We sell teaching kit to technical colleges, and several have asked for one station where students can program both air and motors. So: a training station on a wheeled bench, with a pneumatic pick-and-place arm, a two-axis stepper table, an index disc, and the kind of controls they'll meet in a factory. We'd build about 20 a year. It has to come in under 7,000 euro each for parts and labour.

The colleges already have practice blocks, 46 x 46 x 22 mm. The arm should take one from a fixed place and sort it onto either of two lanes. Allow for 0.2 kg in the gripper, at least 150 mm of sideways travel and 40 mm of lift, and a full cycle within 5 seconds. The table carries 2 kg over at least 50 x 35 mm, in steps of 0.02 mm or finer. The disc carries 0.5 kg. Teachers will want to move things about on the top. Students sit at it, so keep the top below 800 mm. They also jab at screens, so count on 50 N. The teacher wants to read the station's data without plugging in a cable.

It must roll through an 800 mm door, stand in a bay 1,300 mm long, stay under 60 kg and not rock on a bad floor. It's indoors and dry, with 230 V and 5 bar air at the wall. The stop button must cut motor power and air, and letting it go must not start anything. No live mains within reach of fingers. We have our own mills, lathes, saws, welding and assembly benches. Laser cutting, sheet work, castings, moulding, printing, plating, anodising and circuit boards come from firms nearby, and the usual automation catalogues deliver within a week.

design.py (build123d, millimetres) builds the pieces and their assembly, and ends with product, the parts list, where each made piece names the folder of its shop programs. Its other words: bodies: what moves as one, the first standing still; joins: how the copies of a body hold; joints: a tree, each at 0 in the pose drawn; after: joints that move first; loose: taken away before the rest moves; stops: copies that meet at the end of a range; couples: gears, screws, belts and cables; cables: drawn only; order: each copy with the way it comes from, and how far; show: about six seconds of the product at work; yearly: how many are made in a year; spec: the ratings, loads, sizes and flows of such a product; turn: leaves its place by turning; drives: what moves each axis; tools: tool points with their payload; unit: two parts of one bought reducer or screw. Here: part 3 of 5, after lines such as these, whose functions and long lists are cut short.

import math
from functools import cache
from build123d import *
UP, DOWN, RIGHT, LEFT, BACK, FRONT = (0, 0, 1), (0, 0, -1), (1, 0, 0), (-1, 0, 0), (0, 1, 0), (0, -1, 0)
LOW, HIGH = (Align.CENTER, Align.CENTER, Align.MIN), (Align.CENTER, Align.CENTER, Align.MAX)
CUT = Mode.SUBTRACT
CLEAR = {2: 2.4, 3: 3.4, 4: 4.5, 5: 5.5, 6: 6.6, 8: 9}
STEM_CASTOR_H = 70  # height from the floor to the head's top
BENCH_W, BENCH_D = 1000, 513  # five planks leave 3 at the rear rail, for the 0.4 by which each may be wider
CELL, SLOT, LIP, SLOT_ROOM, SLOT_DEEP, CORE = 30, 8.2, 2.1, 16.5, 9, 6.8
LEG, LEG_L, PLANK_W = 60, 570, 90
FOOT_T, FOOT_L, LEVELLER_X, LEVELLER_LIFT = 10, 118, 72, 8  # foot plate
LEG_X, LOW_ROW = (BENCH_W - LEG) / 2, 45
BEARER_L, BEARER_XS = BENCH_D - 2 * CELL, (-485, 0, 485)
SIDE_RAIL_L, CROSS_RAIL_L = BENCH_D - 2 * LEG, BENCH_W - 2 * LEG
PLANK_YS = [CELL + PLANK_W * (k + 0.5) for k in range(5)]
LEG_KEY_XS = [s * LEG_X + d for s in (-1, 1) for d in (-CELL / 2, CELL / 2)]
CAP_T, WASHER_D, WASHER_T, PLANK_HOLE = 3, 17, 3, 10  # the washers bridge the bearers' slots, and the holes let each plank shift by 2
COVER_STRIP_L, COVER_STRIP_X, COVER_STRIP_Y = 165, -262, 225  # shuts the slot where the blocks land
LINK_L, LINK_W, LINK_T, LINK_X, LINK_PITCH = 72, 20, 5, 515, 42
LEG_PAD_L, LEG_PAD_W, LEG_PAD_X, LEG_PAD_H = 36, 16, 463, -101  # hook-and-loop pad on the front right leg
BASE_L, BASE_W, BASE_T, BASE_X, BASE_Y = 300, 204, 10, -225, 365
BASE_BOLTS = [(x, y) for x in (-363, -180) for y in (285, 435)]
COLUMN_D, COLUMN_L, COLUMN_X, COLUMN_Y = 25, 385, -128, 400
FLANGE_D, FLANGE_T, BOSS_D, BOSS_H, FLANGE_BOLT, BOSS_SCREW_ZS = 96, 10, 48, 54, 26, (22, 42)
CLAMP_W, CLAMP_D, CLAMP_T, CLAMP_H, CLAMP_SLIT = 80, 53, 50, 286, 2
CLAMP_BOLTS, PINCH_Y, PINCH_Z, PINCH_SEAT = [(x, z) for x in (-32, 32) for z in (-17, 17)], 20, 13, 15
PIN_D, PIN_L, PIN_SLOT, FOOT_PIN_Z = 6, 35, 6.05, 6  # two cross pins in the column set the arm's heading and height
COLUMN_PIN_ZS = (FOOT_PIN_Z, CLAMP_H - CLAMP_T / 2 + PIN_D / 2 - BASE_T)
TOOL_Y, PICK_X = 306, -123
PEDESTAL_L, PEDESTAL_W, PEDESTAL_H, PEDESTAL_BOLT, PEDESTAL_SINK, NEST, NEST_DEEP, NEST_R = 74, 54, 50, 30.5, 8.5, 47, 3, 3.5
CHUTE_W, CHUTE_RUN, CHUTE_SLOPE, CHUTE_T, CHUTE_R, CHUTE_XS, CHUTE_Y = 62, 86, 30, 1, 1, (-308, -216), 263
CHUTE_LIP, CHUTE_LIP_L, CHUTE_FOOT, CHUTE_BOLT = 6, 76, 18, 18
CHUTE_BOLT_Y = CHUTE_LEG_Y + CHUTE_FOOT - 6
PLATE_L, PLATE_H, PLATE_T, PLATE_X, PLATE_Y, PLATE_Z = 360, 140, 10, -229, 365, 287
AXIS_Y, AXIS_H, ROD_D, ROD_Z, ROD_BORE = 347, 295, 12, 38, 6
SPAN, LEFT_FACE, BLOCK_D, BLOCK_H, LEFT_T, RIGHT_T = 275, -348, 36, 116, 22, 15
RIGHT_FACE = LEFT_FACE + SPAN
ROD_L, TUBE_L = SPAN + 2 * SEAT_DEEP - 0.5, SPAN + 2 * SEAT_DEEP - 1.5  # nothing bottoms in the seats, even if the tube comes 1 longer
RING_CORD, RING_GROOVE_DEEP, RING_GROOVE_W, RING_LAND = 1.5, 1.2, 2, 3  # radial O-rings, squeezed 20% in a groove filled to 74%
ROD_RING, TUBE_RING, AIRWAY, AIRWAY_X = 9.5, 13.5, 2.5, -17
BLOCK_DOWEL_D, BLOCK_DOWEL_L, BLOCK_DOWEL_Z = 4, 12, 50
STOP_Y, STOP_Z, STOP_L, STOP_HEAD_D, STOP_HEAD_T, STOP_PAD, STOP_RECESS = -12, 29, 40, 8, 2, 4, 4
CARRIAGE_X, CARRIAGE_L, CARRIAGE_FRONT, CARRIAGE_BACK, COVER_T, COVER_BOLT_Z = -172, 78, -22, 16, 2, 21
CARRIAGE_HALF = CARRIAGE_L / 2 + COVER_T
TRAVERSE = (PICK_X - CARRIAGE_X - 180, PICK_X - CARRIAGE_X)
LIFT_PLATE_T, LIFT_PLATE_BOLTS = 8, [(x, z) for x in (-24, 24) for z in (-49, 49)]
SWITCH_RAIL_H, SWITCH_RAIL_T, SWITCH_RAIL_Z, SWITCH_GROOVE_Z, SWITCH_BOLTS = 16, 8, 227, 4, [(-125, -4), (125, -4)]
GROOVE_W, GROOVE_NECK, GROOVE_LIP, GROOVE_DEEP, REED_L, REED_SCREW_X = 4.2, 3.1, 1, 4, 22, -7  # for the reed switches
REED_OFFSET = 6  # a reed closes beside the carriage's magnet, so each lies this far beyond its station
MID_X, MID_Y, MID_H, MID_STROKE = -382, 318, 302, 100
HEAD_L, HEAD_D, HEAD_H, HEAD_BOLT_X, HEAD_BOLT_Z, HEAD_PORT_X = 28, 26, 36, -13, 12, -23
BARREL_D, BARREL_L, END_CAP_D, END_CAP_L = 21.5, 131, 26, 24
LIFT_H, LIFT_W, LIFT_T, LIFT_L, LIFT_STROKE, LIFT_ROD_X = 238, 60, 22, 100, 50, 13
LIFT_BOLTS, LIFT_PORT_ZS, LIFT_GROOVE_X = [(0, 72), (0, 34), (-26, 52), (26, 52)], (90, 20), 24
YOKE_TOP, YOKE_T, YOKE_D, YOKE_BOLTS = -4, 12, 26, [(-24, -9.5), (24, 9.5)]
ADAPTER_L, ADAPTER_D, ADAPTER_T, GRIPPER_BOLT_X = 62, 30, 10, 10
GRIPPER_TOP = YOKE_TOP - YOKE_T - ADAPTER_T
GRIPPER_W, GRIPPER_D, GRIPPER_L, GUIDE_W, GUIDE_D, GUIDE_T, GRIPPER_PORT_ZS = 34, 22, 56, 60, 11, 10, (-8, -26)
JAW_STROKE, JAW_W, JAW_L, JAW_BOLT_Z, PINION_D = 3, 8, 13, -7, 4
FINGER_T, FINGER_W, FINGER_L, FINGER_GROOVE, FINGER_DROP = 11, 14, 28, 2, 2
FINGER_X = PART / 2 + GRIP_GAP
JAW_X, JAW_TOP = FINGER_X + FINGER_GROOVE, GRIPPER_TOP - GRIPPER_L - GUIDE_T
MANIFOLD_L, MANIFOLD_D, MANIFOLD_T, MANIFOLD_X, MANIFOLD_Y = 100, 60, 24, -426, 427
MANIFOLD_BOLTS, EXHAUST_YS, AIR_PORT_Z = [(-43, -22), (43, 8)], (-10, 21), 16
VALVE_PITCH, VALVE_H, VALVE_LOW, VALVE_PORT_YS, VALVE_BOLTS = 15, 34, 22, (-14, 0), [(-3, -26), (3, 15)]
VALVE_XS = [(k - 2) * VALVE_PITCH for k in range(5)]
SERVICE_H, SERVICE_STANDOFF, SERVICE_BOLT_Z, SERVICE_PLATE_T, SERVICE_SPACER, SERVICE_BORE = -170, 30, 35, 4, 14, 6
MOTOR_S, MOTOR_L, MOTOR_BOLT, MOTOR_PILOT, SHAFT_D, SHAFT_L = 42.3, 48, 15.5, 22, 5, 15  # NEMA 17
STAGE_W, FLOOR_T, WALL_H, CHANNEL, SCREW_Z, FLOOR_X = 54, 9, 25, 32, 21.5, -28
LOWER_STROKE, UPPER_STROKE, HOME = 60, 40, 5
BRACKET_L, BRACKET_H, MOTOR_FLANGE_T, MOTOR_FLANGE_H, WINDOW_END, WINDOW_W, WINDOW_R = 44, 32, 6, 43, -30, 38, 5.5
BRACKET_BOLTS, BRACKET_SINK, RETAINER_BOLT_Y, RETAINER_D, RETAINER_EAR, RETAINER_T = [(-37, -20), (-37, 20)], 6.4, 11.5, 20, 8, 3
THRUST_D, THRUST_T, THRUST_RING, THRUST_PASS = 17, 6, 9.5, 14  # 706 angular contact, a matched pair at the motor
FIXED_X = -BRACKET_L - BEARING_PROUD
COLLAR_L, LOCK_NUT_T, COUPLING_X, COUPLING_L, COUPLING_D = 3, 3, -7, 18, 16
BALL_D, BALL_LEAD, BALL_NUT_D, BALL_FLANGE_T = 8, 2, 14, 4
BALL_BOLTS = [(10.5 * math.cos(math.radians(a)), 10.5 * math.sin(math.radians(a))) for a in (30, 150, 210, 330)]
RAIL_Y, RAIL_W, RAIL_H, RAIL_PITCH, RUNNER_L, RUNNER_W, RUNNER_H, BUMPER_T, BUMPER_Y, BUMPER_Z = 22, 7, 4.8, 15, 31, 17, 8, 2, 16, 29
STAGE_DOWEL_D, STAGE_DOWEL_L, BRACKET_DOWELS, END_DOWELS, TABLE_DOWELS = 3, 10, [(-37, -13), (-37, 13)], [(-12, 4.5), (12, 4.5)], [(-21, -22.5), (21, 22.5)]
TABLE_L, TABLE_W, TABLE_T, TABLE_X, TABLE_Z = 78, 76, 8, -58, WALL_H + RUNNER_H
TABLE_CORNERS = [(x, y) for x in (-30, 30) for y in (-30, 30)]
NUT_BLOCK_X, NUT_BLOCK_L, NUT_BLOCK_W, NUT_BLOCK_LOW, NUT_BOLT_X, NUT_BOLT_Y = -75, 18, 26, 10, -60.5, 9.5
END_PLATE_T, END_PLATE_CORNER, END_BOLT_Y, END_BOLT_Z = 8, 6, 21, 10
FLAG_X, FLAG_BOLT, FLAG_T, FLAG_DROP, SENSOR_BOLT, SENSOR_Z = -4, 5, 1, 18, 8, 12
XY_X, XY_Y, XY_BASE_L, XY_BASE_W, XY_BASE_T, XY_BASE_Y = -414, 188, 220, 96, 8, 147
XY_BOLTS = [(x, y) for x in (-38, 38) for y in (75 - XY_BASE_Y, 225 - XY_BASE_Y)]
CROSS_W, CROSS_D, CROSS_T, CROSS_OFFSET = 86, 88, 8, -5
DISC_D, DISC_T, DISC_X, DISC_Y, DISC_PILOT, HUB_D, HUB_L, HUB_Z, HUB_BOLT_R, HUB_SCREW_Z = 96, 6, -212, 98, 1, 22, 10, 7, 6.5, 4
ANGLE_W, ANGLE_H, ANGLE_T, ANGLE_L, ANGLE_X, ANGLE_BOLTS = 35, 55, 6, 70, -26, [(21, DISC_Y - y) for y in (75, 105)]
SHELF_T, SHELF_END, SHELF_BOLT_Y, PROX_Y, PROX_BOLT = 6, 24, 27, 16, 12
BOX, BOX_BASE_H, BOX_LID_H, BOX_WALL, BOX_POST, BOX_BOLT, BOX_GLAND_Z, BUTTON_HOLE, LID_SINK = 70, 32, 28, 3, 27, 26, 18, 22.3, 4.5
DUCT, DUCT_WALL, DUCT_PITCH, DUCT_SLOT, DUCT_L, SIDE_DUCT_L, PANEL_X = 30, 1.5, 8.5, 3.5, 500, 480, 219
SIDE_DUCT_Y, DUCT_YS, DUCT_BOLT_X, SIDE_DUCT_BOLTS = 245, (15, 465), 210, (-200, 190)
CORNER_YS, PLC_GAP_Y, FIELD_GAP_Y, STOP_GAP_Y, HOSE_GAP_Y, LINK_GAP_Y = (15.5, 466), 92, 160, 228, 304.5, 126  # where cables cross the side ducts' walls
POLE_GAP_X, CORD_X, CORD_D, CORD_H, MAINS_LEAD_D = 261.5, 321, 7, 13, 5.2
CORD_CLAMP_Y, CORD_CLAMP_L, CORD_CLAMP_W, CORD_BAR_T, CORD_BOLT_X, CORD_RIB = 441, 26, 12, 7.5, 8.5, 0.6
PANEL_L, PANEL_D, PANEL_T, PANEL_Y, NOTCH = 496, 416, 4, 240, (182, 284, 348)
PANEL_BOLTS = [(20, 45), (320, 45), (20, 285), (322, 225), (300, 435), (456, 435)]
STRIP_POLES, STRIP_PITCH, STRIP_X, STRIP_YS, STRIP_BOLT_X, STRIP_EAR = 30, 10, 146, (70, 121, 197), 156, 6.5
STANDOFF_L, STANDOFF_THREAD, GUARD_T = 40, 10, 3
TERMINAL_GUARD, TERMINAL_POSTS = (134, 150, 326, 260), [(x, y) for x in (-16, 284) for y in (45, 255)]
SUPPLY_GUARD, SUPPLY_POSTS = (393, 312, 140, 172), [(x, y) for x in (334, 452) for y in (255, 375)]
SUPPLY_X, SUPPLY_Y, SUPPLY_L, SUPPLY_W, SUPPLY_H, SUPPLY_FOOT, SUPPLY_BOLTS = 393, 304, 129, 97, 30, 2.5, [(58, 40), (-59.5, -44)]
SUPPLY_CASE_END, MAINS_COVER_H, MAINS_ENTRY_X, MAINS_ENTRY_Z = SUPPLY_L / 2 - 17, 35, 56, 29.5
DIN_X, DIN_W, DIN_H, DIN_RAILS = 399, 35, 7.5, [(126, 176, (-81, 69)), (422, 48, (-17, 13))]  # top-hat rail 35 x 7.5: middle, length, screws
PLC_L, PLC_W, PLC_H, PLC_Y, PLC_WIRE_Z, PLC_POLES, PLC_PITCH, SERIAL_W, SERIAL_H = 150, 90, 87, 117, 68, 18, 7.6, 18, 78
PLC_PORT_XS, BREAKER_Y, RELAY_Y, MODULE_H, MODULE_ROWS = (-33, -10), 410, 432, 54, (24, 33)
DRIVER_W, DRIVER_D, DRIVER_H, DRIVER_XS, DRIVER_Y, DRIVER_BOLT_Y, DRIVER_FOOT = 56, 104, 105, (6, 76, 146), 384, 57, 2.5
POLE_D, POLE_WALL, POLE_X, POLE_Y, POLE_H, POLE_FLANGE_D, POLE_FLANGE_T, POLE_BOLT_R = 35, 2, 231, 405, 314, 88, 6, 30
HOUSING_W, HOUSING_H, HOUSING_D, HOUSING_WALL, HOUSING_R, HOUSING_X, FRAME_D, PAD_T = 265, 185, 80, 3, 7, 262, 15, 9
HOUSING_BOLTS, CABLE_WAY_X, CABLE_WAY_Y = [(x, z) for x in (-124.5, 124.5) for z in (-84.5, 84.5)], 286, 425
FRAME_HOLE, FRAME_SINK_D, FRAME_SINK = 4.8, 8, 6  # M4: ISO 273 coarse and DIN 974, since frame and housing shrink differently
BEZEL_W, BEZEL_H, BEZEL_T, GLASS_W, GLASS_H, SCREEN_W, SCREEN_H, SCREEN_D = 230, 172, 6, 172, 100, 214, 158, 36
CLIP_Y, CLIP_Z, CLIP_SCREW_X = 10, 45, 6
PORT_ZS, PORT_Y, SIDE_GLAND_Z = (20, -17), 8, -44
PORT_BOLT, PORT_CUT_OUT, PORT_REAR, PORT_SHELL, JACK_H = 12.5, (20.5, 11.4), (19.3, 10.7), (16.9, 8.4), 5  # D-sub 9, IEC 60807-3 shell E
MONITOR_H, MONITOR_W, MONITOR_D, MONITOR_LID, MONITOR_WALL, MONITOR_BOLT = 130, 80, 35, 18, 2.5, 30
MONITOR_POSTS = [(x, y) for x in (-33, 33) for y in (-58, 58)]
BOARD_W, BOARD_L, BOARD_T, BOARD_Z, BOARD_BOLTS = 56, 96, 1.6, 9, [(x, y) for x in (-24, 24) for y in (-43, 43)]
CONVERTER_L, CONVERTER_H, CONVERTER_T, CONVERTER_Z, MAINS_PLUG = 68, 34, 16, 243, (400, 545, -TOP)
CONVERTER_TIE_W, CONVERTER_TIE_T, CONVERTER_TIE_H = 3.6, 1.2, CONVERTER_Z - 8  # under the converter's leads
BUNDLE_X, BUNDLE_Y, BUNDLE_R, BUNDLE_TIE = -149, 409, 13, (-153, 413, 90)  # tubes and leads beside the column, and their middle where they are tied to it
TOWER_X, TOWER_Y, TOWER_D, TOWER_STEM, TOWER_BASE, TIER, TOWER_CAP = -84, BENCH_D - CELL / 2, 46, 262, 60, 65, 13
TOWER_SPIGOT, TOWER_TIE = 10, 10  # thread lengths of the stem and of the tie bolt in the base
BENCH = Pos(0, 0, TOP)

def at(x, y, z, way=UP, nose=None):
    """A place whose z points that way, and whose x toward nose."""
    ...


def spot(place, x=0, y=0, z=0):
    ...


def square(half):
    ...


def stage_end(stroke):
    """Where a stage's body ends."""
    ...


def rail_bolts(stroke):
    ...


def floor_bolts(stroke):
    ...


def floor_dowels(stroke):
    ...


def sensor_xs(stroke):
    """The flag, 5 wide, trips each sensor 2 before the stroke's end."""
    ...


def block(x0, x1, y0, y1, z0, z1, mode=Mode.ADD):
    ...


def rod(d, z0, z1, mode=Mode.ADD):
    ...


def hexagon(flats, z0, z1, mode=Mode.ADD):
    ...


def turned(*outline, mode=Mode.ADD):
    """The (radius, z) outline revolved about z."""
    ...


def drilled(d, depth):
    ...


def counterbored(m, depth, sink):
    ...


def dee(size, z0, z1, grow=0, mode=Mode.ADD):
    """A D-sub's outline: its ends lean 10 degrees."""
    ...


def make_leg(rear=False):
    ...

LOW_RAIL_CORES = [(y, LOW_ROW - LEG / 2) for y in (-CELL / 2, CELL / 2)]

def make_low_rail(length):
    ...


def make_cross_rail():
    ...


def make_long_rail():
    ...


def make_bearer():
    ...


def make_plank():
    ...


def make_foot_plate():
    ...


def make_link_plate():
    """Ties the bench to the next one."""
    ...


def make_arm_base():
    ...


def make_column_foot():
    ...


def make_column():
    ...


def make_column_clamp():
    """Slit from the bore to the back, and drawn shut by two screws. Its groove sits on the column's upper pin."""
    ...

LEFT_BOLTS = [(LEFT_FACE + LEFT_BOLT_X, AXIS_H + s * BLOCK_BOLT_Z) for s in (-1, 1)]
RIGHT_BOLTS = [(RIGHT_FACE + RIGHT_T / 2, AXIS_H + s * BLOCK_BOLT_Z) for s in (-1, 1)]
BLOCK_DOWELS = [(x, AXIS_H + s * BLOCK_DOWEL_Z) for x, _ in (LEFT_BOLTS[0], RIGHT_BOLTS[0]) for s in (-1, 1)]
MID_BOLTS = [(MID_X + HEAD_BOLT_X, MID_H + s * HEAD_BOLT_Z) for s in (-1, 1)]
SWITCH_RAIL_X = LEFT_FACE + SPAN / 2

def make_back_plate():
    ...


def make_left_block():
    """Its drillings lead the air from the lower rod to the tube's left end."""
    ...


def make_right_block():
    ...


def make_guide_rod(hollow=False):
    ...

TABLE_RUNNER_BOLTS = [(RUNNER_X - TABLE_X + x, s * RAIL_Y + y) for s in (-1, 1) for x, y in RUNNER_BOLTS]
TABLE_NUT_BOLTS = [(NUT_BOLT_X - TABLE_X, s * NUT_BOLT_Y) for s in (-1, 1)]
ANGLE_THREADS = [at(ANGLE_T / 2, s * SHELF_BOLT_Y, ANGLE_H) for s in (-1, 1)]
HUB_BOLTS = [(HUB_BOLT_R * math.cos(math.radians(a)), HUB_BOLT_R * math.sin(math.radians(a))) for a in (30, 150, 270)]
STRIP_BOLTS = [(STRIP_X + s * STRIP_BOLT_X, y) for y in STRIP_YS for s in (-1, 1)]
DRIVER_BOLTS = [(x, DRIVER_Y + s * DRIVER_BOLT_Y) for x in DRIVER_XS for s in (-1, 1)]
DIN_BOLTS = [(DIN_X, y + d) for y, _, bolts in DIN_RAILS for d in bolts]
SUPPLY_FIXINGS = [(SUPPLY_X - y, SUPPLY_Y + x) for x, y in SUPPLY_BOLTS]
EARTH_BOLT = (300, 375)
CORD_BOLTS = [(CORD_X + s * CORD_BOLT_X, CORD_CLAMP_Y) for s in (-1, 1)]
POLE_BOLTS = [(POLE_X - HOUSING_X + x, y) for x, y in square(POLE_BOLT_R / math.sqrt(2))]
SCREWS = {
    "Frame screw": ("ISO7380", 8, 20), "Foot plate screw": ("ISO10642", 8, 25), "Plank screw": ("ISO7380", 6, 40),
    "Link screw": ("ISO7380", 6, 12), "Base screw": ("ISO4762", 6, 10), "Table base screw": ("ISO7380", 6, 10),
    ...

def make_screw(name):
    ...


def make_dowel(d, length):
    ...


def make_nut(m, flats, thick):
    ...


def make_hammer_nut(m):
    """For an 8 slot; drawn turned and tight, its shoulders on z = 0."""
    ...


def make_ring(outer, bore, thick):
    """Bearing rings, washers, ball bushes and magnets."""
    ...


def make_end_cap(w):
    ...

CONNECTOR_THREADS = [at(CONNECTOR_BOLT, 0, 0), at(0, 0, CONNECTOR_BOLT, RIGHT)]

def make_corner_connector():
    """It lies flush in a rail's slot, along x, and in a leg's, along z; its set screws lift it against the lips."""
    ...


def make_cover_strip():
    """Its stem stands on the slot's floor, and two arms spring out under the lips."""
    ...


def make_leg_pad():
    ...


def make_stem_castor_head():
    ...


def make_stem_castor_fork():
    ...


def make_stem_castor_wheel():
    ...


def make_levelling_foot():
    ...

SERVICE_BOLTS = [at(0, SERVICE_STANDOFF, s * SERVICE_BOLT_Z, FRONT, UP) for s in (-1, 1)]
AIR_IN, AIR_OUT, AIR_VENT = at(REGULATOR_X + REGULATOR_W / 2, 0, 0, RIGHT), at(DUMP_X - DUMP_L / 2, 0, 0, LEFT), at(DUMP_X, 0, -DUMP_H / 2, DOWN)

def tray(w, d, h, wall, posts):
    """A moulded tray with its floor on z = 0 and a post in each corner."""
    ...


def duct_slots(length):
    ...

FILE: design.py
@cache
def make_duct(length, bolts, gaps=()):
    """gaps: (x, side) where two fingers are snapped out for a bundle."""
    w = DUCT / 2
    half = [(w, 0), (w, DUCT - 7), (w - 1.3, DUCT - 5.5), (w - 1.3, DUCT - 4), (w - 0.8, DUCT - 3), (w - 1.3, DUCT - 1.2), (w - 2.8, DUCT - 1.2), (w - 2.8, DUCT - 6), (w - DUCT_WALL, DUCT - 7.5), (w - DUCT_WALL, DUCT_WALL)]
    with BuildPart() as duct:
        with BuildSketch(Plane.YZ):
            Polygon(*half, *[(-y, z) for y, z in half[::-1]], align=None)
        extrude(amount=length / 2, both=True)
        with Locations([(x, 0) for x in duct_slots(length)]):
            block(-DUCT_SLOT / 2, DUCT_SLOT / 2, -w, w, 5, DUCT - 8, CUT)
        for x, side in gaps:
            block(x - DUCT_PITCH - DUCT_SLOT / 2, x + DUCT_PITCH + DUCT_SLOT / 2, 0, side * w, 4, DUCT - 8, CUT)
        with Locations([(x, 0, DUCT_WALL) for x in bolts]):
            drilled(CLEAR[4], DUCT_WALL)
    return duct.part


@cache
def make_duct_lid(length):
    w = DUCT / 2
    half = [(w, DUCT), (w, DUCT - 5.5), (w - 1.3, DUCT - 5.5), (w - 1.3, DUCT - 4), (w - 0.8, DUCT - 3), (w - 1.3, DUCT - 1.2)]
    with BuildPart() as lid:
        with BuildSketch(Plane.YZ):
            Polygon(*half[::-1], *[(-y, z) for y, z in half], align=None)
        extrude(amount=length / 2, both=True)
    return lid.part


STRIP_POLE_XS = [(k - (STRIP_POLES - 1) / 2) * STRIP_PITCH for k in range(STRIP_POLES)]


@cache
def make_strip_base():
    with BuildPart() as strip:
        Box(2 * STRIP_BOLT_X + 10, 22, STRIP_EAR, align=LOW)
        Box(STRIP_POLES * STRIP_PITCH + 2, 2, 14, align=LOW)
        with GridLocations(STRIP_PITCH, 0, STRIP_POLES + 1, 1):
            Box(2, 22, 16, align=LOW)
        with GridLocations(STRIP_PITCH, 12, STRIP_POLES, 2):
            rod(4, 1.5, STRIP_EAR, CUT)
        with GridLocations(2 * STRIP_BOLT_X, 0, 2, 1):
            rod(CLEAR[3], 0, STRIP_EAR, CUT)
    return strip.part


@cache
def make_strip_screws():
    with BuildPart() as screws:
        with GridLocations(STRIP_PITCH, 12, STRIP_POLES, 2):
            rod(7, STRIP_EAR, STRIP_EAR + 5)
            rod(4, 1.5, STRIP_EAR)
    return screws.part


@cache
def make_din_rail(length, bolts):
    half = [(13.5, 0), (13.5, DIN_H - 1), (DIN_W / 2, DIN_H - 1), (DIN_W / 2, DIN_H), (12.5, DIN_H), (12.5, 1)]
    with BuildPart() as rail:
        with BuildSketch(Plane.XZ):
            Polygon(*half, *[(-x, z) for x, z in half[::-1]], align=None)
        extrude(amount=length / 2, both=True)
        with Locations([(0, y, 1) for y in bolts]):
            drilled(CLEAR[4], 1)
    return rail.part


def din_foot(length):
    """The groove and hooks by which a device clips on the rail."""
    block(-DIN_W / 2 + 0.7, DIN_W / 2 - 0.7, -length / 2, length / 2, 0, DIN_H, CUT)
    block(-DIN_W / 2, DIN_W / 2, -length / 2, length / 2, DIN_H - 1, DIN_H, CUT)


PLC_WIRE_YS = [(k - (PLC_POLES - 1) / 2) * PLC_PITCH for k in range(PLC_POLES)]


@cache
def make_plc():
    w, d = PLC_W / 2, PLC_L / 2
    with BuildPart() as plc:
        block(-w, w, -d, d, 1, PLC_H)
        chamfer(plc.edges().group_by(Axis.Z)[-1], 1.5)
        din_foot(PLC_L)
        for s in (-1, 1):
            block(s * (w - 7), s * w, -d + 8, d - 8, PLC_WIRE_Z - 8, PLC_WIRE_Z + 10, CUT)  # terminals, under their flaps
            block(s * 21.5, s * 22.5, -d, d, PLC_H - 1, PLC_H, CUT)
            block(s * 33, s * w, -d, 6 - d, 1, PLC_H - 12, CUT)
            with Locations([at(s * (w - 7), y, PLC_WIRE_Z, (s, 0, 0)) for y in PLC_WIRE_YS]):
                drilled(3.4, 4)
        block(-20, 20, 12, d - 4, PLC_H - 2, PLC_H, CUT)
        block(-12, 12, -d, 8 - d, PLC_H - 12, PLC_H - 0.8, CUT)
        block(-8, 14, -40, 6, PLC_H - 0.6, PLC_H, CUT)  # indicator window
        with Locations((3, -14, PLC_H - 0.6)), GridLocations(18, 2.2, 2, 16):
            Box(2, 1.2, 1, mode=CUT)  # lamps of the inputs and outputs
        with Locations((3, -36, PLC_H - 0.6)), GridLocations(4.5, 0, 4, 1):
            drilled(2, 0.5)  # status lamps
        with Locations([(x, -d, z) for x in (-21, 21) for z in range(24, 62, 4)]):
            Box(7, 4, 2, mode=CUT)  # vents
        block(-15, 15, -d, 0.6 - d, 24, 58, CUT)
        with Locations(at(27, -d, PLC_H - 16, FRONT)):
            drilled(8, 0.8)
        with Locations([(x, d - 10, PLC_H) for x in PLC_PORT_XS]):
            drilled(9, 12)  # programming ports
            drilled(12.4, 2)
    return plc.part


@cache
def make_plc_cover():
    with BuildPart() as cover:
        block(-19.8, 19.8, 12.2, PLC_L / 2 - 4.2, PLC_H - 2, PLC_H + 0.5)
        with Locations((PLC_PORT_XS[1], PLC_L / 2 - 10, PLC_H + 0.5)):
            drilled(13, 3)
    return cover.part


@cache
def make_round_plug():
    with BuildPart() as plug:
        turned((0, -10), (4.5, -10), (4.5, 0), (6, 0), (6, 20), (3.5, 34), (2.6, 34), (2.6, 24), (0, 24))
    return plug.part


@cache
def make_din_module(width, height, lever=False):
    """Serial adapter, circuit protector and stop relay."""
    with BuildPart() as module:
        block(-PLC_W / 2, PLC_W / 2, -width / 2, width / 2, 1, height - 16)
        block(-30, 30, -width / 2, width / 2, 1, height)
        din_foot(width)
        if lever:
            block(-14, -4, -5, 5, height, height + 6)
            for way, z, d in ((LEFT, CORD_H - PANEL_T, CORD_D), (RIGHT, MODULE_ROWS[0], MAINS_LEAD_D)):
                with Locations(at(way[0] * PLC_W / 2, 0, z, way)):
                    drilled(d + 0.2, 20)  # both sheaths end inside the shrouds
        else:
            with Locations([at(s * PLC_W / 2, y, z, (s, 0, 0)) for s in (-1, 1) for y in (-4, 4) for z in MODULE_ROWS]):
                drilled(5, 6)
        if height == SERIAL_H:
            dee(PORT_SHELL, height - 6, height, mode=CUT)
    return module.part


@cache
def make_dsub_socket():
    with BuildPart() as socket:
        block(-15.4, 15.4, -6.3, 6.3, 0, 1)
        dee(PORT_REAR, -3, 0)
        block(-7, 7, -2.5, 2.5, -12, -3)  # solder cups
        dee(PORT_SHELL, 1, 1 + JACK_H, 0.5)
        dee(PORT_SHELL, 0, 1 + JACK_H, mode=CUT)
        with GridLocations(2 * PORT_BOLT, 0, 2, 1):
            rod(3.1, 0, 1, CUT)
    return socket.part


@cache
def make_dsub_plug():
    with BuildPart() as plug:
        with BuildSketch(Plane.XZ):
            Polygon((-16, 0), (16, 0), (16, 22), (8, 44), (-8, 44), (-16, 22), align=None)
        extrude(amount=7.5, both=True)
        chamfer(plug.edges().filter_by(lambda e: abs(e.center().Y) > 7), 1.5)
        dee(PORT_SHELL, -6, 0, 0.04)  # its dimpled shell grips
        with GridLocations(2 * PORT_BOLT, 0, 2, 1):
            rod(5, 20, 40)  # thumb screws
        rod(5.4, 36, 44, CUT)
    return plug.part


@cache
def make_earth_tag():
    with BuildPart() as tag:
        rod(8, 0, 1)
        block(0, 8, -2, 2, 0, 1)
        with Locations(at(8, 0, 2.2, RIGHT)):
            rod(4.4, -1, 8)
            rod(2.6, 1, 8, CUT)
        rod(4.3, 0, 1, CUT)
    return tag.part


@cache
def make_earth_washer():
    with BuildPart() as washer:
        with BuildSketch():
            Circle(4)
            Circle(2.15, mode=CUT)
            with PolarLocations(4, 8):
                Rectangle(1.8, 1, mode=CUT)
        extrude(amount=0.5)
    return washer.part


@cache
def make_cord_clamp(height):
    """The saddle or the bar, its parting face on z = 0. Screwed shut, their ribs squeeze the sheath from 7 to 5.8."""
    r, w = CORD_D / 2, CORD_CLAMP_W / 2
    ribs = [p for z in (-2.5, 2.5) for p in ((r, z - 1), (r - CORD_RIB, z), (r, z + 1))]
    with BuildPart() as half:
        Box(CORD_CLAMP_L, CORD_CLAMP_W, height, align=HIGH)
        chamfer(half.edges().filter_by(Axis.Z), 1.5)
        with Locations(at(0, 0, 0, BACK)):
            turned((0, -w), (r, -w), *ribs, (r, w), (0, w), mode=CUT)
        with GridLocations(2 * CORD_BOLT_X, 0, 2, 1):
            drilled(CLEAR[3], height)
    return half.part


@cache
def make_mains_plug():
    """Lies on z = 0; its cord leaves toward +x."""
    with BuildPart() as plug:
        block(-30, 0, -14, 14, 0, 24)
        chamfer(plug.edges().filter_by(Axis.X), 4)
        with Locations(at(0, 0, 12, RIGHT)):
            turned((0, 0), (9, 0), (5, 20), (0, 20))
            with Locations((-6.5, -3), (6.5, -3), (0, 7)):
                rod(4.8, -48, -30)
    return plug.part


@cache
def make_converter():
    """Its face toward the pole lies on y = 0."""
    with BuildPart() as converter:
        block(-8, CONVERTER_L - 8, 0, CONVERTER_T, -CONVERTER_H / 2, CONVERTER_H / 2)
        chamfer(converter.edges().filter_by(Axis.Y), 3)
    return converter.part


@cache
def make_converter_tie():
    """Taut round the pole and the converter."""
    r = POLE_D / 2
    corners = [Vector(-8, r + CONVERTER_T), Vector(CONVERTER_L - 8, r + CONVERTER_T), Vector(CONVERTER_L - 8, r)]
    left, right = (c.normalized().rotate(Axis.Z, s * math.degrees(math.acos(r / c.length))) * r for c, s in ((corners[0], 1), (corners[-1], -1)))
    with BuildPart() as tie:
        with BuildSketch():
            with BuildLine():
                Polyline(left, *corners, right)
                ThreePointArc(right, (0, -r), left)
            inside = make_face()
            offset(amount=CONVERTER_TIE_T)
            add(inside, mode=CUT)
        extrude(amount=CONVERTER_TIE_W / 2, both=True)
    return tie.part


@cache
def make_bundle_tie(post, reach, bundle):
    """Round a post and a bundle toward +x, both given by their radius."""
    a = math.degrees(math.acos((post - bundle) / reach))
    with BuildPart() as tie:
        with BuildSketch():
            for grow, mode in ((1, Mode.ADD), (0, CUT)):
                with BuildLine():
                    big, small = CenterArc((0, 0), post + grow, a, 360 - 2 * a), CenterArc((reach, 0), bundle + grow, -a, 2 * a)
                    Line(big @ 1, small @ 0)
                    Line(small @ 1, big @ 0)
                make_face(mode=mode)
        extrude(amount=1.25, both=True)
    return tie.part


@cache
def make_lead_tie():
    """Through a tie base and round the valves' leads."""
    with BuildPart() as tie:
        with BuildSketch(Plane.YZ), Locations((0, 5.8)):
            RectangleRounded(16, 7, 3)
            RectangleRounded(14, 5, 2, mode=CUT)
        extrude(amount=1.25, both=True)
    return tie.part


SUPPLY_TERMINAL_YS = [(k - 3) * 9.5 - 12 for k in range(7)]


@cache
def make_supply():
    edge = SUPPLY_CASE_END
    with BuildPart() as supply:
        block(-SUPPLY_L / 2, edge, -SUPPLY_W / 2, SUPPLY_W / 2, 0, SUPPLY_H)
        block(-SUPPLY_L / 2, -54, -SUPPLY_W / 2, -39, 0, SUPPLY_H, CUT)
        Box(SUPPLY_L, SUPPLY_W, SUPPLY_FOOT, align=LOW)
        with Locations([(edge + 7.5, y) for y in SUPPLY_TERMINAL_YS]):
            Box(15, 9.5, 17, align=LOW)
            rod(6.6, 17, 19.5)
            with GridLocations(0, 9.5, 1, 2):
                Box(15, 1.5, 25, align=LOW)
        block(edge, edge + 15, SUPPLY_TERMINAL_YS[1] + 5.5, SUPPLY_TERMINAL_YS[-1] + 5.5, 25, 26)  # clip-on cover of the earth and 24 V terminals
        with Locations((-8.5, 0, SUPPLY_H)), GridLocations(8, 8, 12, 10):
            drilled(5, 2)
        with Locations(SUPPLY_BOLTS):
            rod(CLEAR[3], 0, SUPPLY_FOOT, CUT)
    return supply.part


@cache
def make_mains_cover():
    """Shuts the supply's L and N screws in on all sides; the lead's sheath ends inside it."""
    x0, x1, y0, y1 = SUPPLY_CASE_END, SUPPLY_CASE_END + 15, SUPPLY_TERMINAL_YS[0] - 5.5, SUPPLY_TERMINAL_YS[1] + 5.5
    with BuildPart() as cover:
        block(x0, x1 + 2, y0 - 2, y1, SUPPLY_FOOT, MAINS_COVER_H)
        block(x0, x1, y0, y1, SUPPLY_FOOT, 25, CUT)
        block(x0 + 1.5, x1, y0, y1 - 1.5, 25, MAINS_COVER_H - 1.5, CUT)
        with Locations(at(MAINS_ENTRY_X, y0 - 2, MAINS_ENTRY_Z, FRONT)):
            drilled(MAINS_LEAD_D + 0.2, 2)
    return cover.part


@cache
def make_driver():
    w, d = DRIVER_W / 2, DRIVER_D / 2
    with BuildPart() as driver:
        block(-w, w, -d, d, 0, DRIVER_H)
        chamfer(driver.edges().filter_by(Axis.Z), 1.5)
        block(-w + 4, w - 4, -DRIVER_BOLT_Y - 5, DRIVER_BOLT_Y + 5, 0, DRIVER_FOOT)
        with GridLocations(0, 2 * DRIVER_BOLT_Y, 1, 2):
            rod(CLEAR[3], 0, DRIVER_FOOT, CUT)
        with Locations([(-4, -d, z) for z in range(18, 98, 5)]):
            Box(32, 5, 2.5, mode=CUT)  # vents
        block(-9, 1, -44, 24, DRIVER_H, DRIVER_H + 9)  # signal, motor and supply plugs
        block(9, 21, -44, -6, DRIVER_H, DRIVER_H + 11)
        block(10, 22, 26, 44, DRIVER_H, DRIVER_H + 24)
        block(-22, -13, -18, 14, DRIVER_H, DRIVER_H + 4)
    return driver.part


CLIP_PLACES = [Rot(0, a, 0) * Pos(SCREEN_W / 2, 0, z) for a in (0, 180) for z in (-CLIP_Z, CLIP_Z)]


@cache
def make_screen():
    """The frame's front face lies on y = 0."""
    with BuildPart() as screen:
        block(-BEZEL_W / 2, BEZEL_W / 2, -BEZEL_T - 1, -1, -BEZEL_H / 2, BEZEL_H / 2)
        chamfer(screen.edges().group_by(Axis.Y)[0], 1.5)
        block(-SCREEN_W / 2, SCREEN_W / 2, -1, SCREEN_D, -SCREEN_H / 2, SCREEN_H / 2)
        with Locations((0, -BEZEL_T - 1, 0)):
            Box(GLASS_W + 26, 1.6, GLASS_H + 30, mode=CUT)
            Box(GLASS_W, 6, GLASS_H, mode=CUT)
        with Locations(at(-97, -BEZEL_T - 1, 73, FRONT)):
            drilled(7, 0.8)  # power lamp
        with Locations(CLIP_PLACES):
            block(-3, 0, CLIP_Y, CLIP_Y + 4, -4, 4, CUT)
    return screen.part


@cache
def make_screen_glass():
    with BuildPart() as glass:
        block(-GLASS_W / 2, GLASS_W / 2, 0.5 - BEZEL_T, 2 - BEZEL_T, -GLASS_H / 2, GLASS_H / 2)
    return glass.part


@cache
def make_screen_gasket():
    with BuildPart() as gasket:
        block(-BEZEL_W / 2 - 5, BEZEL_W / 2 + 5, -1, 0, -BEZEL_H / 2 - 4, BEZEL_H / 2 + 4)
        Box(SCREEN_W, 4, SCREEN_H, mode=CUT)
    return gasket.part

@cache
def make_screen_clip():
    """Hooks into the screen's side; its screw bears on the back of the frame."""
    with BuildPart() as clip:
        block(0, 11, CLIP_Y, CLIP_Y + 8, -6, 6)
        block(-3, 0, CLIP_Y, CLIP_Y + 4, -4, 4)
        with Locations(at(CLIP_SCREW_X, CLIP_Y + 8, 0, BACK)):
            drilled(4, 8)
    return clip.part


@cache
def make_monitor_base():
    with BuildPart() as base:
        add(tray(MONITOR_W, MONITOR_H, MONITOR_D, MONITOR_WALL, MONITOR_POSTS))
        with Locations([(x, y, MONITOR_D) for x, y in MONITOR_POSTS]):
            drilled(3, 8)
        with Locations(BOARD_BOLTS):
            rod(7, 1, BOARD_Z)
            rod(3, BOARD_Z - 7, BOARD_Z, CUT)
        with GridLocations(0, 2 * MONITOR_BOLT, 1, 2):
            rod(CLEAR[4], 0, MONITOR_WALL, CUT)
        with Locations(at(0, MONITOR_H / 2, BOX_GLAND_Z, BACK)):
            drilled(12, MONITOR_WALL)
    return base.part


@cache
def make_monitor_lid():
    with BuildPart() as lid:
        add(tray(MONITOR_W, MONITOR_H, MONITOR_LID, MONITOR_WALL, MONITOR_POSTS))
        with Locations([at(x, y, 0, DOWN) for x, y in MONITOR_POSTS]):
            counterbored(3, MONITOR_LID, LID_SINK)
    return lid.part


@cache
def make_tower_stem():
    with BuildPart() as stem:
        turned((0, -6), (3, -6), (3, 0), (15, 0), (15, 3), (6.5, 3), (6.5, TOWER_STEM), (0, TOWER_STEM))
        rod(12, TOWER_STEM, TOWER_STEM + TOWER_SPIGOT)
        hexagon(19, 3, 11)
        rod(9, 14, TOWER_STEM + TOWER_SPIGOT, CUT)
        with Locations(at(0, -6.5, 20, FRONT)):
            drilled(6, 6.5)
    return stem.part


@cache
def make_tower_base():
    with BuildPart() as base:
        turned((0, 0), (12, 0), (TOWER_D / 2, 14), (TOWER_D / 2, TOWER_BASE), (0, TOWER_BASE))
        rod(12, 0, TOWER_SPIGOT + 2, CUT)
        rod(4, TOWER_BASE - TOWER_TIE - 2, TOWER_BASE, CUT)
    return base.part


@cache
def make_tower_tier():
    """A ribbed lens round its lamp column."""
    r = TOWER_D / 2
    ribs = [p for k in range(1, 13) for p in ((r, 5 * k - 1), (r - 0.8, 5 * k), (r, 5 * k + 1))]
    with BuildPart() as tier:
        turned((0, 0), (r, 0), *ribs, (r, TIER), (r - 2.5, TIER), (r - 2.5, 2), (7, 2), (7, TIER), (0, TIER))
        rod(CLEAR[4], 0, TIER, CUT)
    return tier.part


@cache
def make_tower_cap():
    with BuildPart() as cap:
        rod(TOWER_D, 0, TOWER_CAP)
        fillet(cap.edges().sort_by(Axis.Z)[-1], 3)
        with Locations((0, 0, TOWER_CAP)):
            counterbored(4, TOWER_CAP, 3)
    return cap.part


@cache
def make_tower_bolt():
    """Draws cap and tiers down onto the base, whose top lies on z = 0."""
    neck = 3 * TIER + TOWER_CAP - 3
    with BuildPart() as bolt:
        turned((0, -TOWER_TIE), (2, -TOWER_TIE), (2, neck), (3.5, neck), (3.5, neck + 2.4), (0, neck + 2.4))
        block(-3.5, 3.5, -0.5, 0.5, neck + 1.2, neck + 2.4, CUT)
    return bolt.part


# Where the copies stand

SIDES = (-1, 1)
LEG_LOW, RAIL_LOW = -2 * CELL - LEG_L, -2 * CELL
LOW_RAIL_H, LOW_SCREW_H = LEG_LOW + LEG / 2, LEG_LOW + LOW_ROW
LEG_YS, LONG_RAIL_YS = (LEG / 2, BENCH_D - LEG / 2), (CELL / 2, BENCH_D - CELL / 2)
FEET = [at(s * LEG_X, y, LEG_LOW - FOOT_T, UP, (-s, 0, 0)) for y in LEG_YS for s in SIDES]
PLANK_BOLTS = [(x, y) for x in BEARER_XS for y in PLANK_YS]
CONNECTORS = [*[at(x, y, LEG_LOW + LEG, UP, nose) for x in LEG_KEY_XS for y, nose in ((LEG, BACK), (BENCH_D - LEG, FRONT))],
              *[at(s * CROSS_RAIL_L / 2, LEG_YS[1] + y, LEG_LOW + LEG, UP, (-s, 0, 0)) for s in SIDES for y, _ in LOW_RAIL_CORES]]
SERVICE = at(LEG_KEY_XS[1], BENCH_D - LEG - SERVICE_STANDOFF, SERVICE_H)
ELBOWS = [SERVICE * AIR_IN, SERVICE * AIR_OUT]
LINK = at(LINK_X, 0, -CELL / 2, FRONT)

ARM = at(CARRIAGE_X, AXIS_Y, AXIS_H)
LEFT_BLOCK, RIGHT_BLOCK = at(LEFT_FACE, AXIS_Y, AXIS_H), at(RIGHT_FACE, AXIS_Y, AXIS_H)
COLUMN, CLAMP = at(COLUMN_X, COLUMN_Y, BASE_T), at(COLUMN_X, COLUMN_Y, CLAMP_H)
MID = at(MID_X, MID_Y, MID_H)
LIFT = at(CARRIAGE_X, TOOL_Y, LIFT_H)
JAWS = [LIFT * at(0, 0, JAW_TOP, UP, nose) for nose in (RIGHT, LEFT)]
SWITCH_RAIL = at(SWITCH_RAIL_X, PLATE_Y, SWITCH_RAIL_Z)
CHUTES = [at(x, CHUTE_Y, BASE_T) for x in CHUTE_XS]
MANIFOLD = at(MANIFOLD_X, MANIFOLD_Y, 0)
VALVES = [MANIFOLD * Pos(x, 0, MANIFOLD_T) for x in VALVE_XS]
INLET = MANIFOLD * Pos(-MANIFOLD_L / 2, 0, AIR_PORT_Z)
STOP_TIPS = (CARRIAGE_X + TRAVERSE[0] - CARRIAGE_HALF, CARRIAGE_X + TRAVERSE[1] + CARRIAGE_HALF)
STOP_SCREWS = [at(x + s * STOP_L, AXIS_Y + STOP_Y, AXIS_H + STOP_Z, (s, 0, 0)) for x, s in zip(STOP_TIPS, SIDES)]
GUIDE_RODS = [LEFT_BLOCK * at((SPAN - ROD_L) / 2, 0, z, RIGHT) for z in (ROD_Z, -ROD_Z)]
TUBE = LEFT_BLOCK * at((SPAN - TUBE_L) / 2, 0, 0, RIGHT)
RING_Z = RING_LAND + RING_GROOVE_W / 2
THROTTLES = [
    RIGHT_BLOCK * at(RIGHT_T, 0, 0, RIGHT, UP), RIGHT_BLOCK * at(RIGHT_T, 0, -ROD_Z, RIGHT, (0, 1, 2)),
    MID * at(-HEAD_L - BARREL_L - END_CAP_L, 0, 0, LEFT, DOWN), MID * at(HEAD_PORT_X, -HEAD_D / 2, 0, FRONT, (-2, 0, 1)),
    *[LIFT * at(-LIFT_W / 2, 0, z, LEFT, nose) for z, nose in zip(LIFT_PORT_ZS, ((0, -1, -1), (0, -1, 1)))],
    *[LIFT * at(-GRIPPER_W / 2, 0, GRIPPER_TOP + z, LEFT, nose) for z, nose in zip(GRIPPER_PORT_ZS, ((0, -2, -1), (0, -1, -1)))],
]
REEDS = [
    *[at(x, PLATE_Y - SWITCH_RAIL_T, SWITCH_RAIL_Z + SWITCH_GROOVE_Z, FRONT) for x in (CARRIAGE_X + TRAVERSE[0] - REED_OFFSET, CHUTE_XS[1] - REED_OFFSET, PICK_X + REED_OFFSET)],
    LIFT * at(-LIFT_GROOVE_X, -LIFT_T / 2, 78, FRONT, UP), LIFT * at(LIFT_GROOVE_X, -LIFT_T / 2, 28, FRONT, DOWN),
    LIFT * at(GRIPPER_W / 2, 0, GRIPPER_TOP - 30, RIGHT, DOWN),
]

CROSS = at(XY_X, XY_Y, XY_BASE_T + TABLE_Z + TABLE_T)
LOWER, UPPER = at(XY_X, XY_Y - TABLE_X, XY_BASE_T, UP, BACK), CROSS * Pos(-TABLE_X, 0, CROSS_T)
STAGES = [(LOWER, LOWER_STROKE, 1), (UPPER, UPPER_STROKE, -1)]  # place, stroke, side of the sensors
DISC = at(DISC_X, DISC_Y, ANGLE_H)
MOTORS = [LOWER * at(0, 0, SCREW_Z, LEFT, UP), UPPER * at(0, 0, SCREW_Z, LEFT, FRONT), DISC * at(0, 0, 0, UP, LEFT)]
HUB = MOTORS[2] * Pos(0, 0, HUB_Z)
ANGLE = at(DISC_X + ANGLE_X, DISC_Y, 0, UP, LEFT)
SENSORS = [p * at(x, side * STAGE_W / 2, SENSOR_Z, (0, side, 0), (-side, 0, 0)) for p, stroke, side in STAGES for x in sensor_xs(stroke)]
FLAGS = [p * at(TABLE_X + FLAG_X, side * TABLE_W / 2, TABLE_Z + TABLE_T / 2, (0, side, 0), (-side, 0, 0)) for p, _, side in STAGES]


def on_screw(stage, x):
    return stage * at(x, 0, SCREW_Z, LEFT)


THRUST_BEARINGS = [on_screw(p, FIXED_X + k * THRUST_T) for p, _, _ in STAGES for k in (2, 1)]
BEARINGS = [on_screw(p, stage_end(stroke) - 1) for p, stroke, _ in STAGES]
COLLAR_X = FIXED_X + 2 * THRUST_T + COLLAR_L

BOXES = [at(-139, 225, 0), at(-110, 90, 0) * Rot(0, 0, -125)]  # stop, start
BOX_TOP = BOX_BASE_H + BOX_LID_H
BOX_FIXINGS = [spot(BOXES[0], s * BOX_BOLT)[:2] for s in SIDES] + [spot(BOXES[1], 0, s * BOX_BOLT)[:2] for s in SIDES]
DUCTS = [at(PANEL_X, y, 0) for y in DUCT_YS]
SIDE_DUCTS = [at(PANEL_X + s * (DUCT_L + DUCT) / 2, SIDE_DUCT_Y, 0, UP, BACK) for s in SIDES]
REAR_GAPS = ((POLE_GAP_X - PANEL_X, -1), (CORD_X - PANEL_X, -1), (CORD_X - PANEL_X, 1))
LEFT_GAPS = tuple((y - SIDE_DUCT_Y, side) for side, ys in ((-1, (PLC_GAP_Y, HOSE_GAP_Y)), (1, ())) for y in (*ys, *CORNER_YS, FIELD_GAP_Y, STOP_GAP_Y))
RIGHT_GAPS = tuple((y - SIDE_DUCT_Y, 1) for y in (*CORNER_YS, LINK_GAP_Y))
DUCT_FIXINGS = [spot(p, s * DUCT_BOLT_X)[:2] for p in DUCTS for s in SIDES] + [spot(p, x)[:2] for p in SIDE_DUCTS for x in SIDE_DUCT_BOLTS]
PLC, SERIAL = at(DIN_X, PLC_Y, PANEL_T), at(DIN_X, PLC_Y + (PLC_L + SERIAL_W) / 2, PANEL_T)
SUPPLY = at(SUPPLY_X, SUPPLY_Y, PANEL_T, UP, BACK)
CORD_CLAMP = at(CORD_X, CORD_CLAMP_Y, CORD_H)
DRIVERS = [at(x, DRIVER_Y, PANEL_T) for x in DRIVER_XS]
HOUSING = at(HOUSING_X, POLE_Y, POLE_H + HOUSING_H / 2)
SCREEN = HOUSING * Pos(0, -HOUSING_D / 2 - FRAME_D, 0)
SCREEN_CLIPS = [SCREEN * p for p in CLIP_PLACES]
MONITOR = HOUSING * at(HOUSING_W / 2, 0, 0, RIGHT)
SOCKETS = [HOUSING * at(-HOUSING_W / 2, PORT_Y, z, LEFT, UP) for z in PORT_ZS]
GLANDS = [*[p * at(BOX / 2, 0, BOX_GLAND_Z, RIGHT) for p in BOXES], HOUSING * at(-HOUSING_W / 2, PORT_Y, SIDE_GLAND_Z, LEFT), MONITOR * at(0, MONITOR_H / 2, BOX_GLAND_Z, BACK),
          at(CABLE_WAY_X, CABLE_WAY_Y, POLE_H, DOWN)]
PLUGS = [p * Pos(0, 0, 1 + JACK_H) for p in SOCKETS] + [SERIAL * Pos(0, 0, SERIAL_H)]
BUNDLE = Vector(BUNDLE_TIE[0] - COLUMN_X, BUNDLE_TIE[1] - COLUMN_Y)
TOWER = at(TOWER_X, TOWER_Y, 0)

XY_FIXINGS = [(XY_X + x, XY_BASE_Y + y) for x, y in XY_BOLTS]
ANGLE_FIXINGS = [spot(ANGLE, x, y)[:2] for x, y in ANGLE_BOLTS]
POLE_FIXINGS = [(POLE_X + x * POLE_BOLT_R, POLE_Y + y * POLE_BOLT_R) for x, y, _ in (RIGHT, BACK, LEFT, FRONT)]
MANIFOLD_FIXINGS = [(MANIFOLD_X + x, MANIFOLD_Y + y) for x, y in MANIFOLD_BOLTS]
M6_NUTS = BASE_BOLTS + XY_FIXINGS + ANGLE_FIXINGS + POLE_FIXINGS + [(TOWER_X, TOWER_Y)]
M4_NUTS = MANIFOLD_FIXINGS + BOX_FIXINGS + DUCT_FIXINGS + PANEL_BOLTS


def upright(points, h):
    return [at(x, y, h) for x, y in points]


def on_stages(places):
    """The same places on both stages; places may depend on the stroke."""
    return [p * q for p, stroke, _ in STAGES for q in (places(stroke) if callable(places) else places)]


STAGE_DOWELS = [  # by their middles: under each body, in its bracket and in its end plate; then under the cross plate
    *on_stages(lambda stroke: [*upright(floor_dowels(stroke), 0), *upright(BRACKET_DOWELS, FLOOR_T), *[at(stage_end(stroke), y, z, LEFT) for y, z in END_DOWELS]]),
    *[LOWER * Pos(TABLE_X + x, y, TABLE_Z + TABLE_T) for x, y in TABLE_DOWELS]]

SCREWS_AT = {
    "Frame screw": [
        *[at(x, y, -1.5 * CELL, way) for x in BEARER_XS for y, way in ((CELL - LIP, FRONT), (BENCH_D - CELL + LIP, BACK))],
        *[at(x, y, RAIL_LOW + LIP) for y in LONG_RAIL_YS for x in LEG_KEY_XS],
        *[at(x, y, LOW_SCREW_H, way) for x in LEG_KEY_XS for y, way in ((LEG - LIP, FRONT), (BENCH_D - LEG + LIP, BACK))],
        *[at(s * (CROSS_RAIL_L / 2 + LIP), LEG_YS[1] + y, LOW_SCREW_H, (s, 0, 0)) for s in SIDES for y, _ in LOW_RAIL_CORES]],
    "Foot plate screw": [p * at(x, y, 0, DOWN) for p in FEET for x, y in square(CELL / 2)],
    "Plank screw": [at(x, y, RAIL_LOW - WASHER_T, DOWN) for x, y in PLANK_BOLTS],
    "Link screw": [LINK * Pos(s * LINK_PITCH / 2, 0, LINK_T) for s in SIDES],
    "Base screw": upright(BASE_BOLTS, BASE_T - 6.4),
    "Table base screw": upright(XY_FIXINGS, XY_BASE_T - 4),
    "Angle screw": upright(ANGLE_FIXINGS, ANGLE_T),
    "Pole screw": upright(POLE_FIXINGS, POLE_FLANGE_T),
    "Housing screw": [at(HOUSING_X + x, POLE_Y + y, POLE_H - POLE_FLANGE_T, DOWN) for x, y in POLE_BOLTS],
    "Column foot screw": [COLUMN * p for p in upright(square(FLANGE_BOLT), FLANGE_T - 6.4)],
    "Column set screw": [COLUMN * at(0, COLUMN_D / 2 - 0.02 + SCREWS["Column set screw"][2], z, BACK) for z in BOSS_SCREW_ZS],
    "Clamp screw": [at(COLUMN_X + x, PLATE_Y + 6.4, CLAMP_H + z, FRONT) for x, z in CLAMP_BOLTS],
    "Pinch screw": [CLAMP * at(PINCH_SEAT, PINCH_Y, s * PINCH_Z, RIGHT) for s in SIDES],
    "Block screw": [at(x, AXIS_Y - BLOCK_D / 2 + 9, h, FRONT) for x, h in LEFT_BOLTS + RIGHT_BOLTS],
    "Air plug": [LEFT_BLOCK * at(AIRWAY_X, 0, -BLOCK_H / 2, DOWN)],
    "Cover screw": [ARM * at(s * CARRIAGE_HALF, 0, z * COVER_BOLT_Z, (s, 0, 0)) for s in SIDES for z in SIDES],
    "Lift plate screw": [ARM * at(x, CARRIAGE_FRONT - LIFT_PLATE_T + 5.2, z, FRONT) for x, z in LIFT_PLATE_BOLTS],
    "Switch rail screw": [SWITCH_RAIL * at(x, -SWITCH_RAIL_T, z, FRONT) for x, z in SWITCH_BOLTS],
    "Middle stop screw": [at(x, MID_Y - HEAD_D / 2 + 8, h, FRONT) for x, h in MID_BOLTS],
    "Lift screw": [LIFT * at(x, 4.4 - LIFT_T / 2, z, FRONT) for x, z in LIFT_BOLTS],
    "Adapter screw": [*[LIFT * Pos(s * GRIPPER_BOLT_X, 0, GRIPPER_TOP + ADAPTER_T - 4.4) for s in SIDES], *[LIFT * at(x, y, GRIPPER_TOP + 4.4, DOWN) for x, y in YOKE_BOLTS]],
    "Finger screw": [p * at(FINGER_X + FINGER_T - 4, 0, JAW_BOLT_Z, RIGHT) for p in JAWS],
    "Pedestal screw": [at(PICK_X + s * PEDESTAL_BOLT, TOOL_Y, BASE_T + PEDESTAL_H - PEDESTAL_SINK) for s in SIDES],
    "Chute screw": [p * Pos(s * CHUTE_BOLT, CHUTE_BOLT_Y, CHUTE_T) for p in CHUTES for s in SIDES],
    "Manifold screw": upright(MANIFOLD_FIXINGS, MANIFOLD_T),
    "Stage screw": on_stages(lambda stroke: upright(floor_bolts(stroke), FLOOR_T - 4.2)),
    "Rail screw": on_stages(lambda stroke: [at(x, s * RAIL_Y, WALL_H + RAIL_H - 2.3) for s in SIDES for x in rail_bolts(stroke)]),
    "Runner screw": on_stages([at(TABLE_X + x, y, TABLE_Z + TABLE_T - 4) for x, y in TABLE_RUNNER_BOLTS]),
    "Bracket screw": on_stages(upright(BRACKET_BOLTS, BRACKET_H - BRACKET_SINK)),
    "Motor screw": [p * Pos(x, y, MOTOR_FLANGE_T) for p in MOTORS for x, y in square(MOTOR_BOLT)],
    "Retainer screw": on_stages([at(FIXED_X - RETAINER_T, s * RETAINER_BOLT_Y, SCREW_Z, LEFT) for s in SIDES]),
    "Ball nut screw": on_stages([at(NUT_BLOCK_X - BALL_FLANGE_T, y, SCREW_Z + z, LEFT) for y, z in BALL_BOLTS]),
    "Nut block screw": on_stages([at(TABLE_X + x, y, TABLE_Z + TABLE_T - 3.2) for x, y in TABLE_NUT_BOLTS]),
    "End plate screw": on_stages(lambda stroke: [at(stage_end(stroke) - END_PLATE_T + 3.2, s * END_BOLT_Y, END_BOLT_Z, LEFT) for s in SIDES]),
    "Flag screw": [p * Pos(s * FLAG_BOLT, 0, FLAG_T) for p in FLAGS for s in SIDES],
    "Sensor screw": [p * Pos(s * SENSOR_BOLT, 0, 3) for p in SENSORS for s in SIDES],
    "Cross plate screw": [CROSS * p for p in upright(TABLE_CORNERS, CROSS_T - 4.4)],
    "Shelf screw": [ANGLE * p * Pos(0, 0, SHELF_T) for p in ANGLE_THREADS],
    "Disc sensor screw": [DISC * Pos(0, PROX_Y + PROX_BOLT, SHELF_T + 6.5)],
    "Hub set screw": [HUB * at(0, SHAFT_D / 2 - 0.5 + SCREWS["Hub set screw"][2], HUB_SCREW_Z, BACK)],
    "Disc screw": [HUB * p for p in upright(HUB_BOLTS, HUB_L - DISC_PILOT + DISC_T - 3.2)],
    "Box screw": upright(BOX_FIXINGS, BOX_WALL),
    "Lid screw": [p * q for p in BOXES for q in upright(square(BOX_POST), BOX_TOP - LID_SINK)],
    "Duct screw": upright(DUCT_FIXINGS, DUCT_WALL),
    "Panel screw": upright(PANEL_BOLTS, PANEL_T),
    "Strip screw": upright(STRIP_BOLTS, PANEL_T + STRIP_EAR),
    "Device screw": upright(DIN_BOLTS, PANEL_T + 1) + upright([EARTH_BOLT], PANEL_T + 1.5),
    "Foot screw": upright(DRIVER_BOLTS, PANEL_T + DRIVER_FOOT) + upright(SUPPLY_FIXINGS, PANEL_T + SUPPLY_FOOT),
    "Guard screw": upright(TERMINAL_POSTS + SUPPLY_POSTS, PANEL_T + STANDOFF_L + GUARD_T),
    "Screen frame screw": [SCREEN * at(x, FRAME_SINK, z, FRONT) for x, z in HOUSING_BOLTS],
    "Monitor screw": [MONITOR * Pos(0, s * MONITOR_BOLT, MONITOR_WALL) for s in SIDES],
    "Board screw": [MONITOR * p for p in upright(BOARD_BOLTS, BOARD_Z + BOARD_T)],
    "Reed screw": [p * Pos(REED_SCREW_X, 0, 0) for p in REEDS],
    "Valve screw": [p * q for p in VALVES for q in upright(VALVE_BOLTS, VALVE_LOW)],
    "Clip screw": [p * at(CLIP_SCREW_X, HOUSING_WALL + SCREWS["Clip screw"][2], 0, BACK) for p in SCREEN_CLIPS],
    "Monitor lid screw": [MONITOR * p for p in upright(MONITOR_POSTS, MONITOR_D + MONITOR_LID - LID_SINK)],
    "Connector screw": [p * q * Pos(0, 0, SCREWS["Connector screw"][2] - SLOT_DEEP) for p in CONNECTORS for q in CONNECTOR_THREADS],
    "Service unit screw": [SERVICE * p * Pos(0, 0, SERVICE_PLATE_T) for p in SERVICE_BOLTS],
    "Cord clamp screw": upright(CORD_BOLTS, CORD_H + CORD_BAR_T),
}


def screws(name):
    return [BENCH * p * make_screw(name) for p in SCREWS_AT[name]]


if __name__ == "__main__":
    assembly = Compound(children=[
        *[BENCH * at(0, y, -CELL) * make_long_rail() for y in LONG_RAIL_YS],  # Long rail
        *[BENCH * at(x, BENCH_D / 2, -1.5 * CELL, UP, BACK) * make_bearer() for x in BEARER_XS],  # Bearer
        *[BENCH * at(0, y, -CELL / 2) * make_plank() for y in PLANK_YS],  # Plank
        *[BENCH * at(s * LEG_X, LEG_YS[0], LEG_LOW) * make_leg() for s in SIDES],  # Front leg
        *[BENCH * at(s * LEG_X, LEG_YS[1], LEG_LOW, UP, LEFT) * make_leg(True) for s in SIDES],  # Rear leg
        *[BENCH * at(s * LEG_X, BENCH_D / 2, LOW_RAIL_H, UP, BACK) * make_low_rail(SIDE_RAIL_L) for s in SIDES],  # Side rail
        BENCH * at(0, LEG_YS[1], LOW_RAIL_H) * make_cross_rail(),  # Cross rail-1
        *[BENCH * p * make_corner_connector() for p in CONNECTORS],  # Corner connector
        *[BENCH * p * make_foot_plate() for p in FEET],  # Foot plate
        *[BENCH * p * make_stem_castor_head() for p in FEET],  # Castor head
        *[BENCH * p * make_stem_castor_fork() for p in FEET],  # Castor fork
        *[BENCH * p * make_stem_castor_wheel() for p in FEET],  # Castor wheel
        *[BENCH * p * Pos(LEVELLER_X, 0, LEVELLER_LIFT - STEM_CASTOR_H) * make_levelling_foot() for p in FEET],  # Levelling foot
        *[BENCH * p * at(LEVELLER_X, 0, 0, DOWN) * make_nut(8, 13, 4) for p in FEET],  # Foot nut
        *[BENCH * at(s * BENCH_W / 2, y, -CELL / 2, (s, 0, 0)) * make_end_cap(PLANK_W) for s in SIDES for y in PLANK_YS],  # Plank cap
        *[BENCH * at(s * BENCH_W / 2, y, -CELL, (s, 0, 0), UP) * make_end_cap(2 * CELL) for s in SIDES for y in LONG_RAIL_YS],  # Rail cap
        *[BENCH * at(x, y, RAIL_LOW, DOWN) * make_ring(WASHER_D, 6.4, WASHER_T) for x, y in PLANK_BOLTS],  # Plank washer
        BENCH * at(COVER_STRIP_X, COVER_STRIP_Y, 0) * make_cover_strip(),  # Slot cover-1
        BENCH * LINK * make_link_plate(),  # Link plate-1
        BENCH * at(LEG_PAD_X, 0, LEG_PAD_H, FRONT) * make_leg_pad(),  # Leg pad-1
        *[BENCH * at(x, y, LIP - CELL, DOWN) * make_hammer_nut(6) for x, y in PLANK_BOLTS],  # Hammer nut M6
        *[BENCH * at(x, y, -LIP) * make_hammer_nut(6) for x, y in M6_NUTS],  # Hammer nut M6
        *[BENCH * LINK * Pos(s * LINK_PITCH / 2, 0, -depth) * make_hammer_nut(6) for s, depth in zip(SIDES, (LIP, 1.6))],  # Hammer nut M6
        *[BENCH * SERVICE * p * Pos(0, 0, -LIP) * make_hammer_nut(6) for p in SERVICE_BOLTS],  # Hammer nut M6
        *[BENCH * at(x, y, -LIP) * make_hammer_nut(4) for x, y in M4_NUTS],  # Hammer nut M4
        BENCH * at(BASE_X, BASE_Y, 0) * make_arm_base(),  # Arm base-1
        BENCH * COLUMN * make_column_foot(),  # Column foot-1
        BENCH * COLUMN * make_column(),  # Column-1
        *[BENCH * COLUMN * at(-PIN_L / 2, 0, z, RIGHT) * make_dowel(PIN_D, PIN_L) for z in COLUMN_PIN_ZS],  # Column pin
        BENCH * CLAMP * make_column_clamp(),  # Column clamp-1
        BENCH * at(PLATE_X, PLATE_Y, PLATE_Z) * make_back_plate(),  # Back plate-1
        BENCH * LEFT_BLOCK * make_left_block(),  # Left block-1
        BENCH * RIGHT_BLOCK * make_right_block(),  # Right block-1
        *[BENCH * at(x, PLATE_Y + BLOCK_DOWEL_L / 2, h, FRONT) * make_dowel(BLOCK_DOWEL_D, BLOCK_DOWEL_L) for x, h in BLOCK_DOWELS],  # Block dowel
        BENCH * GUIDE_RODS[0] * make_guide_rod(),  # Guide rod-1
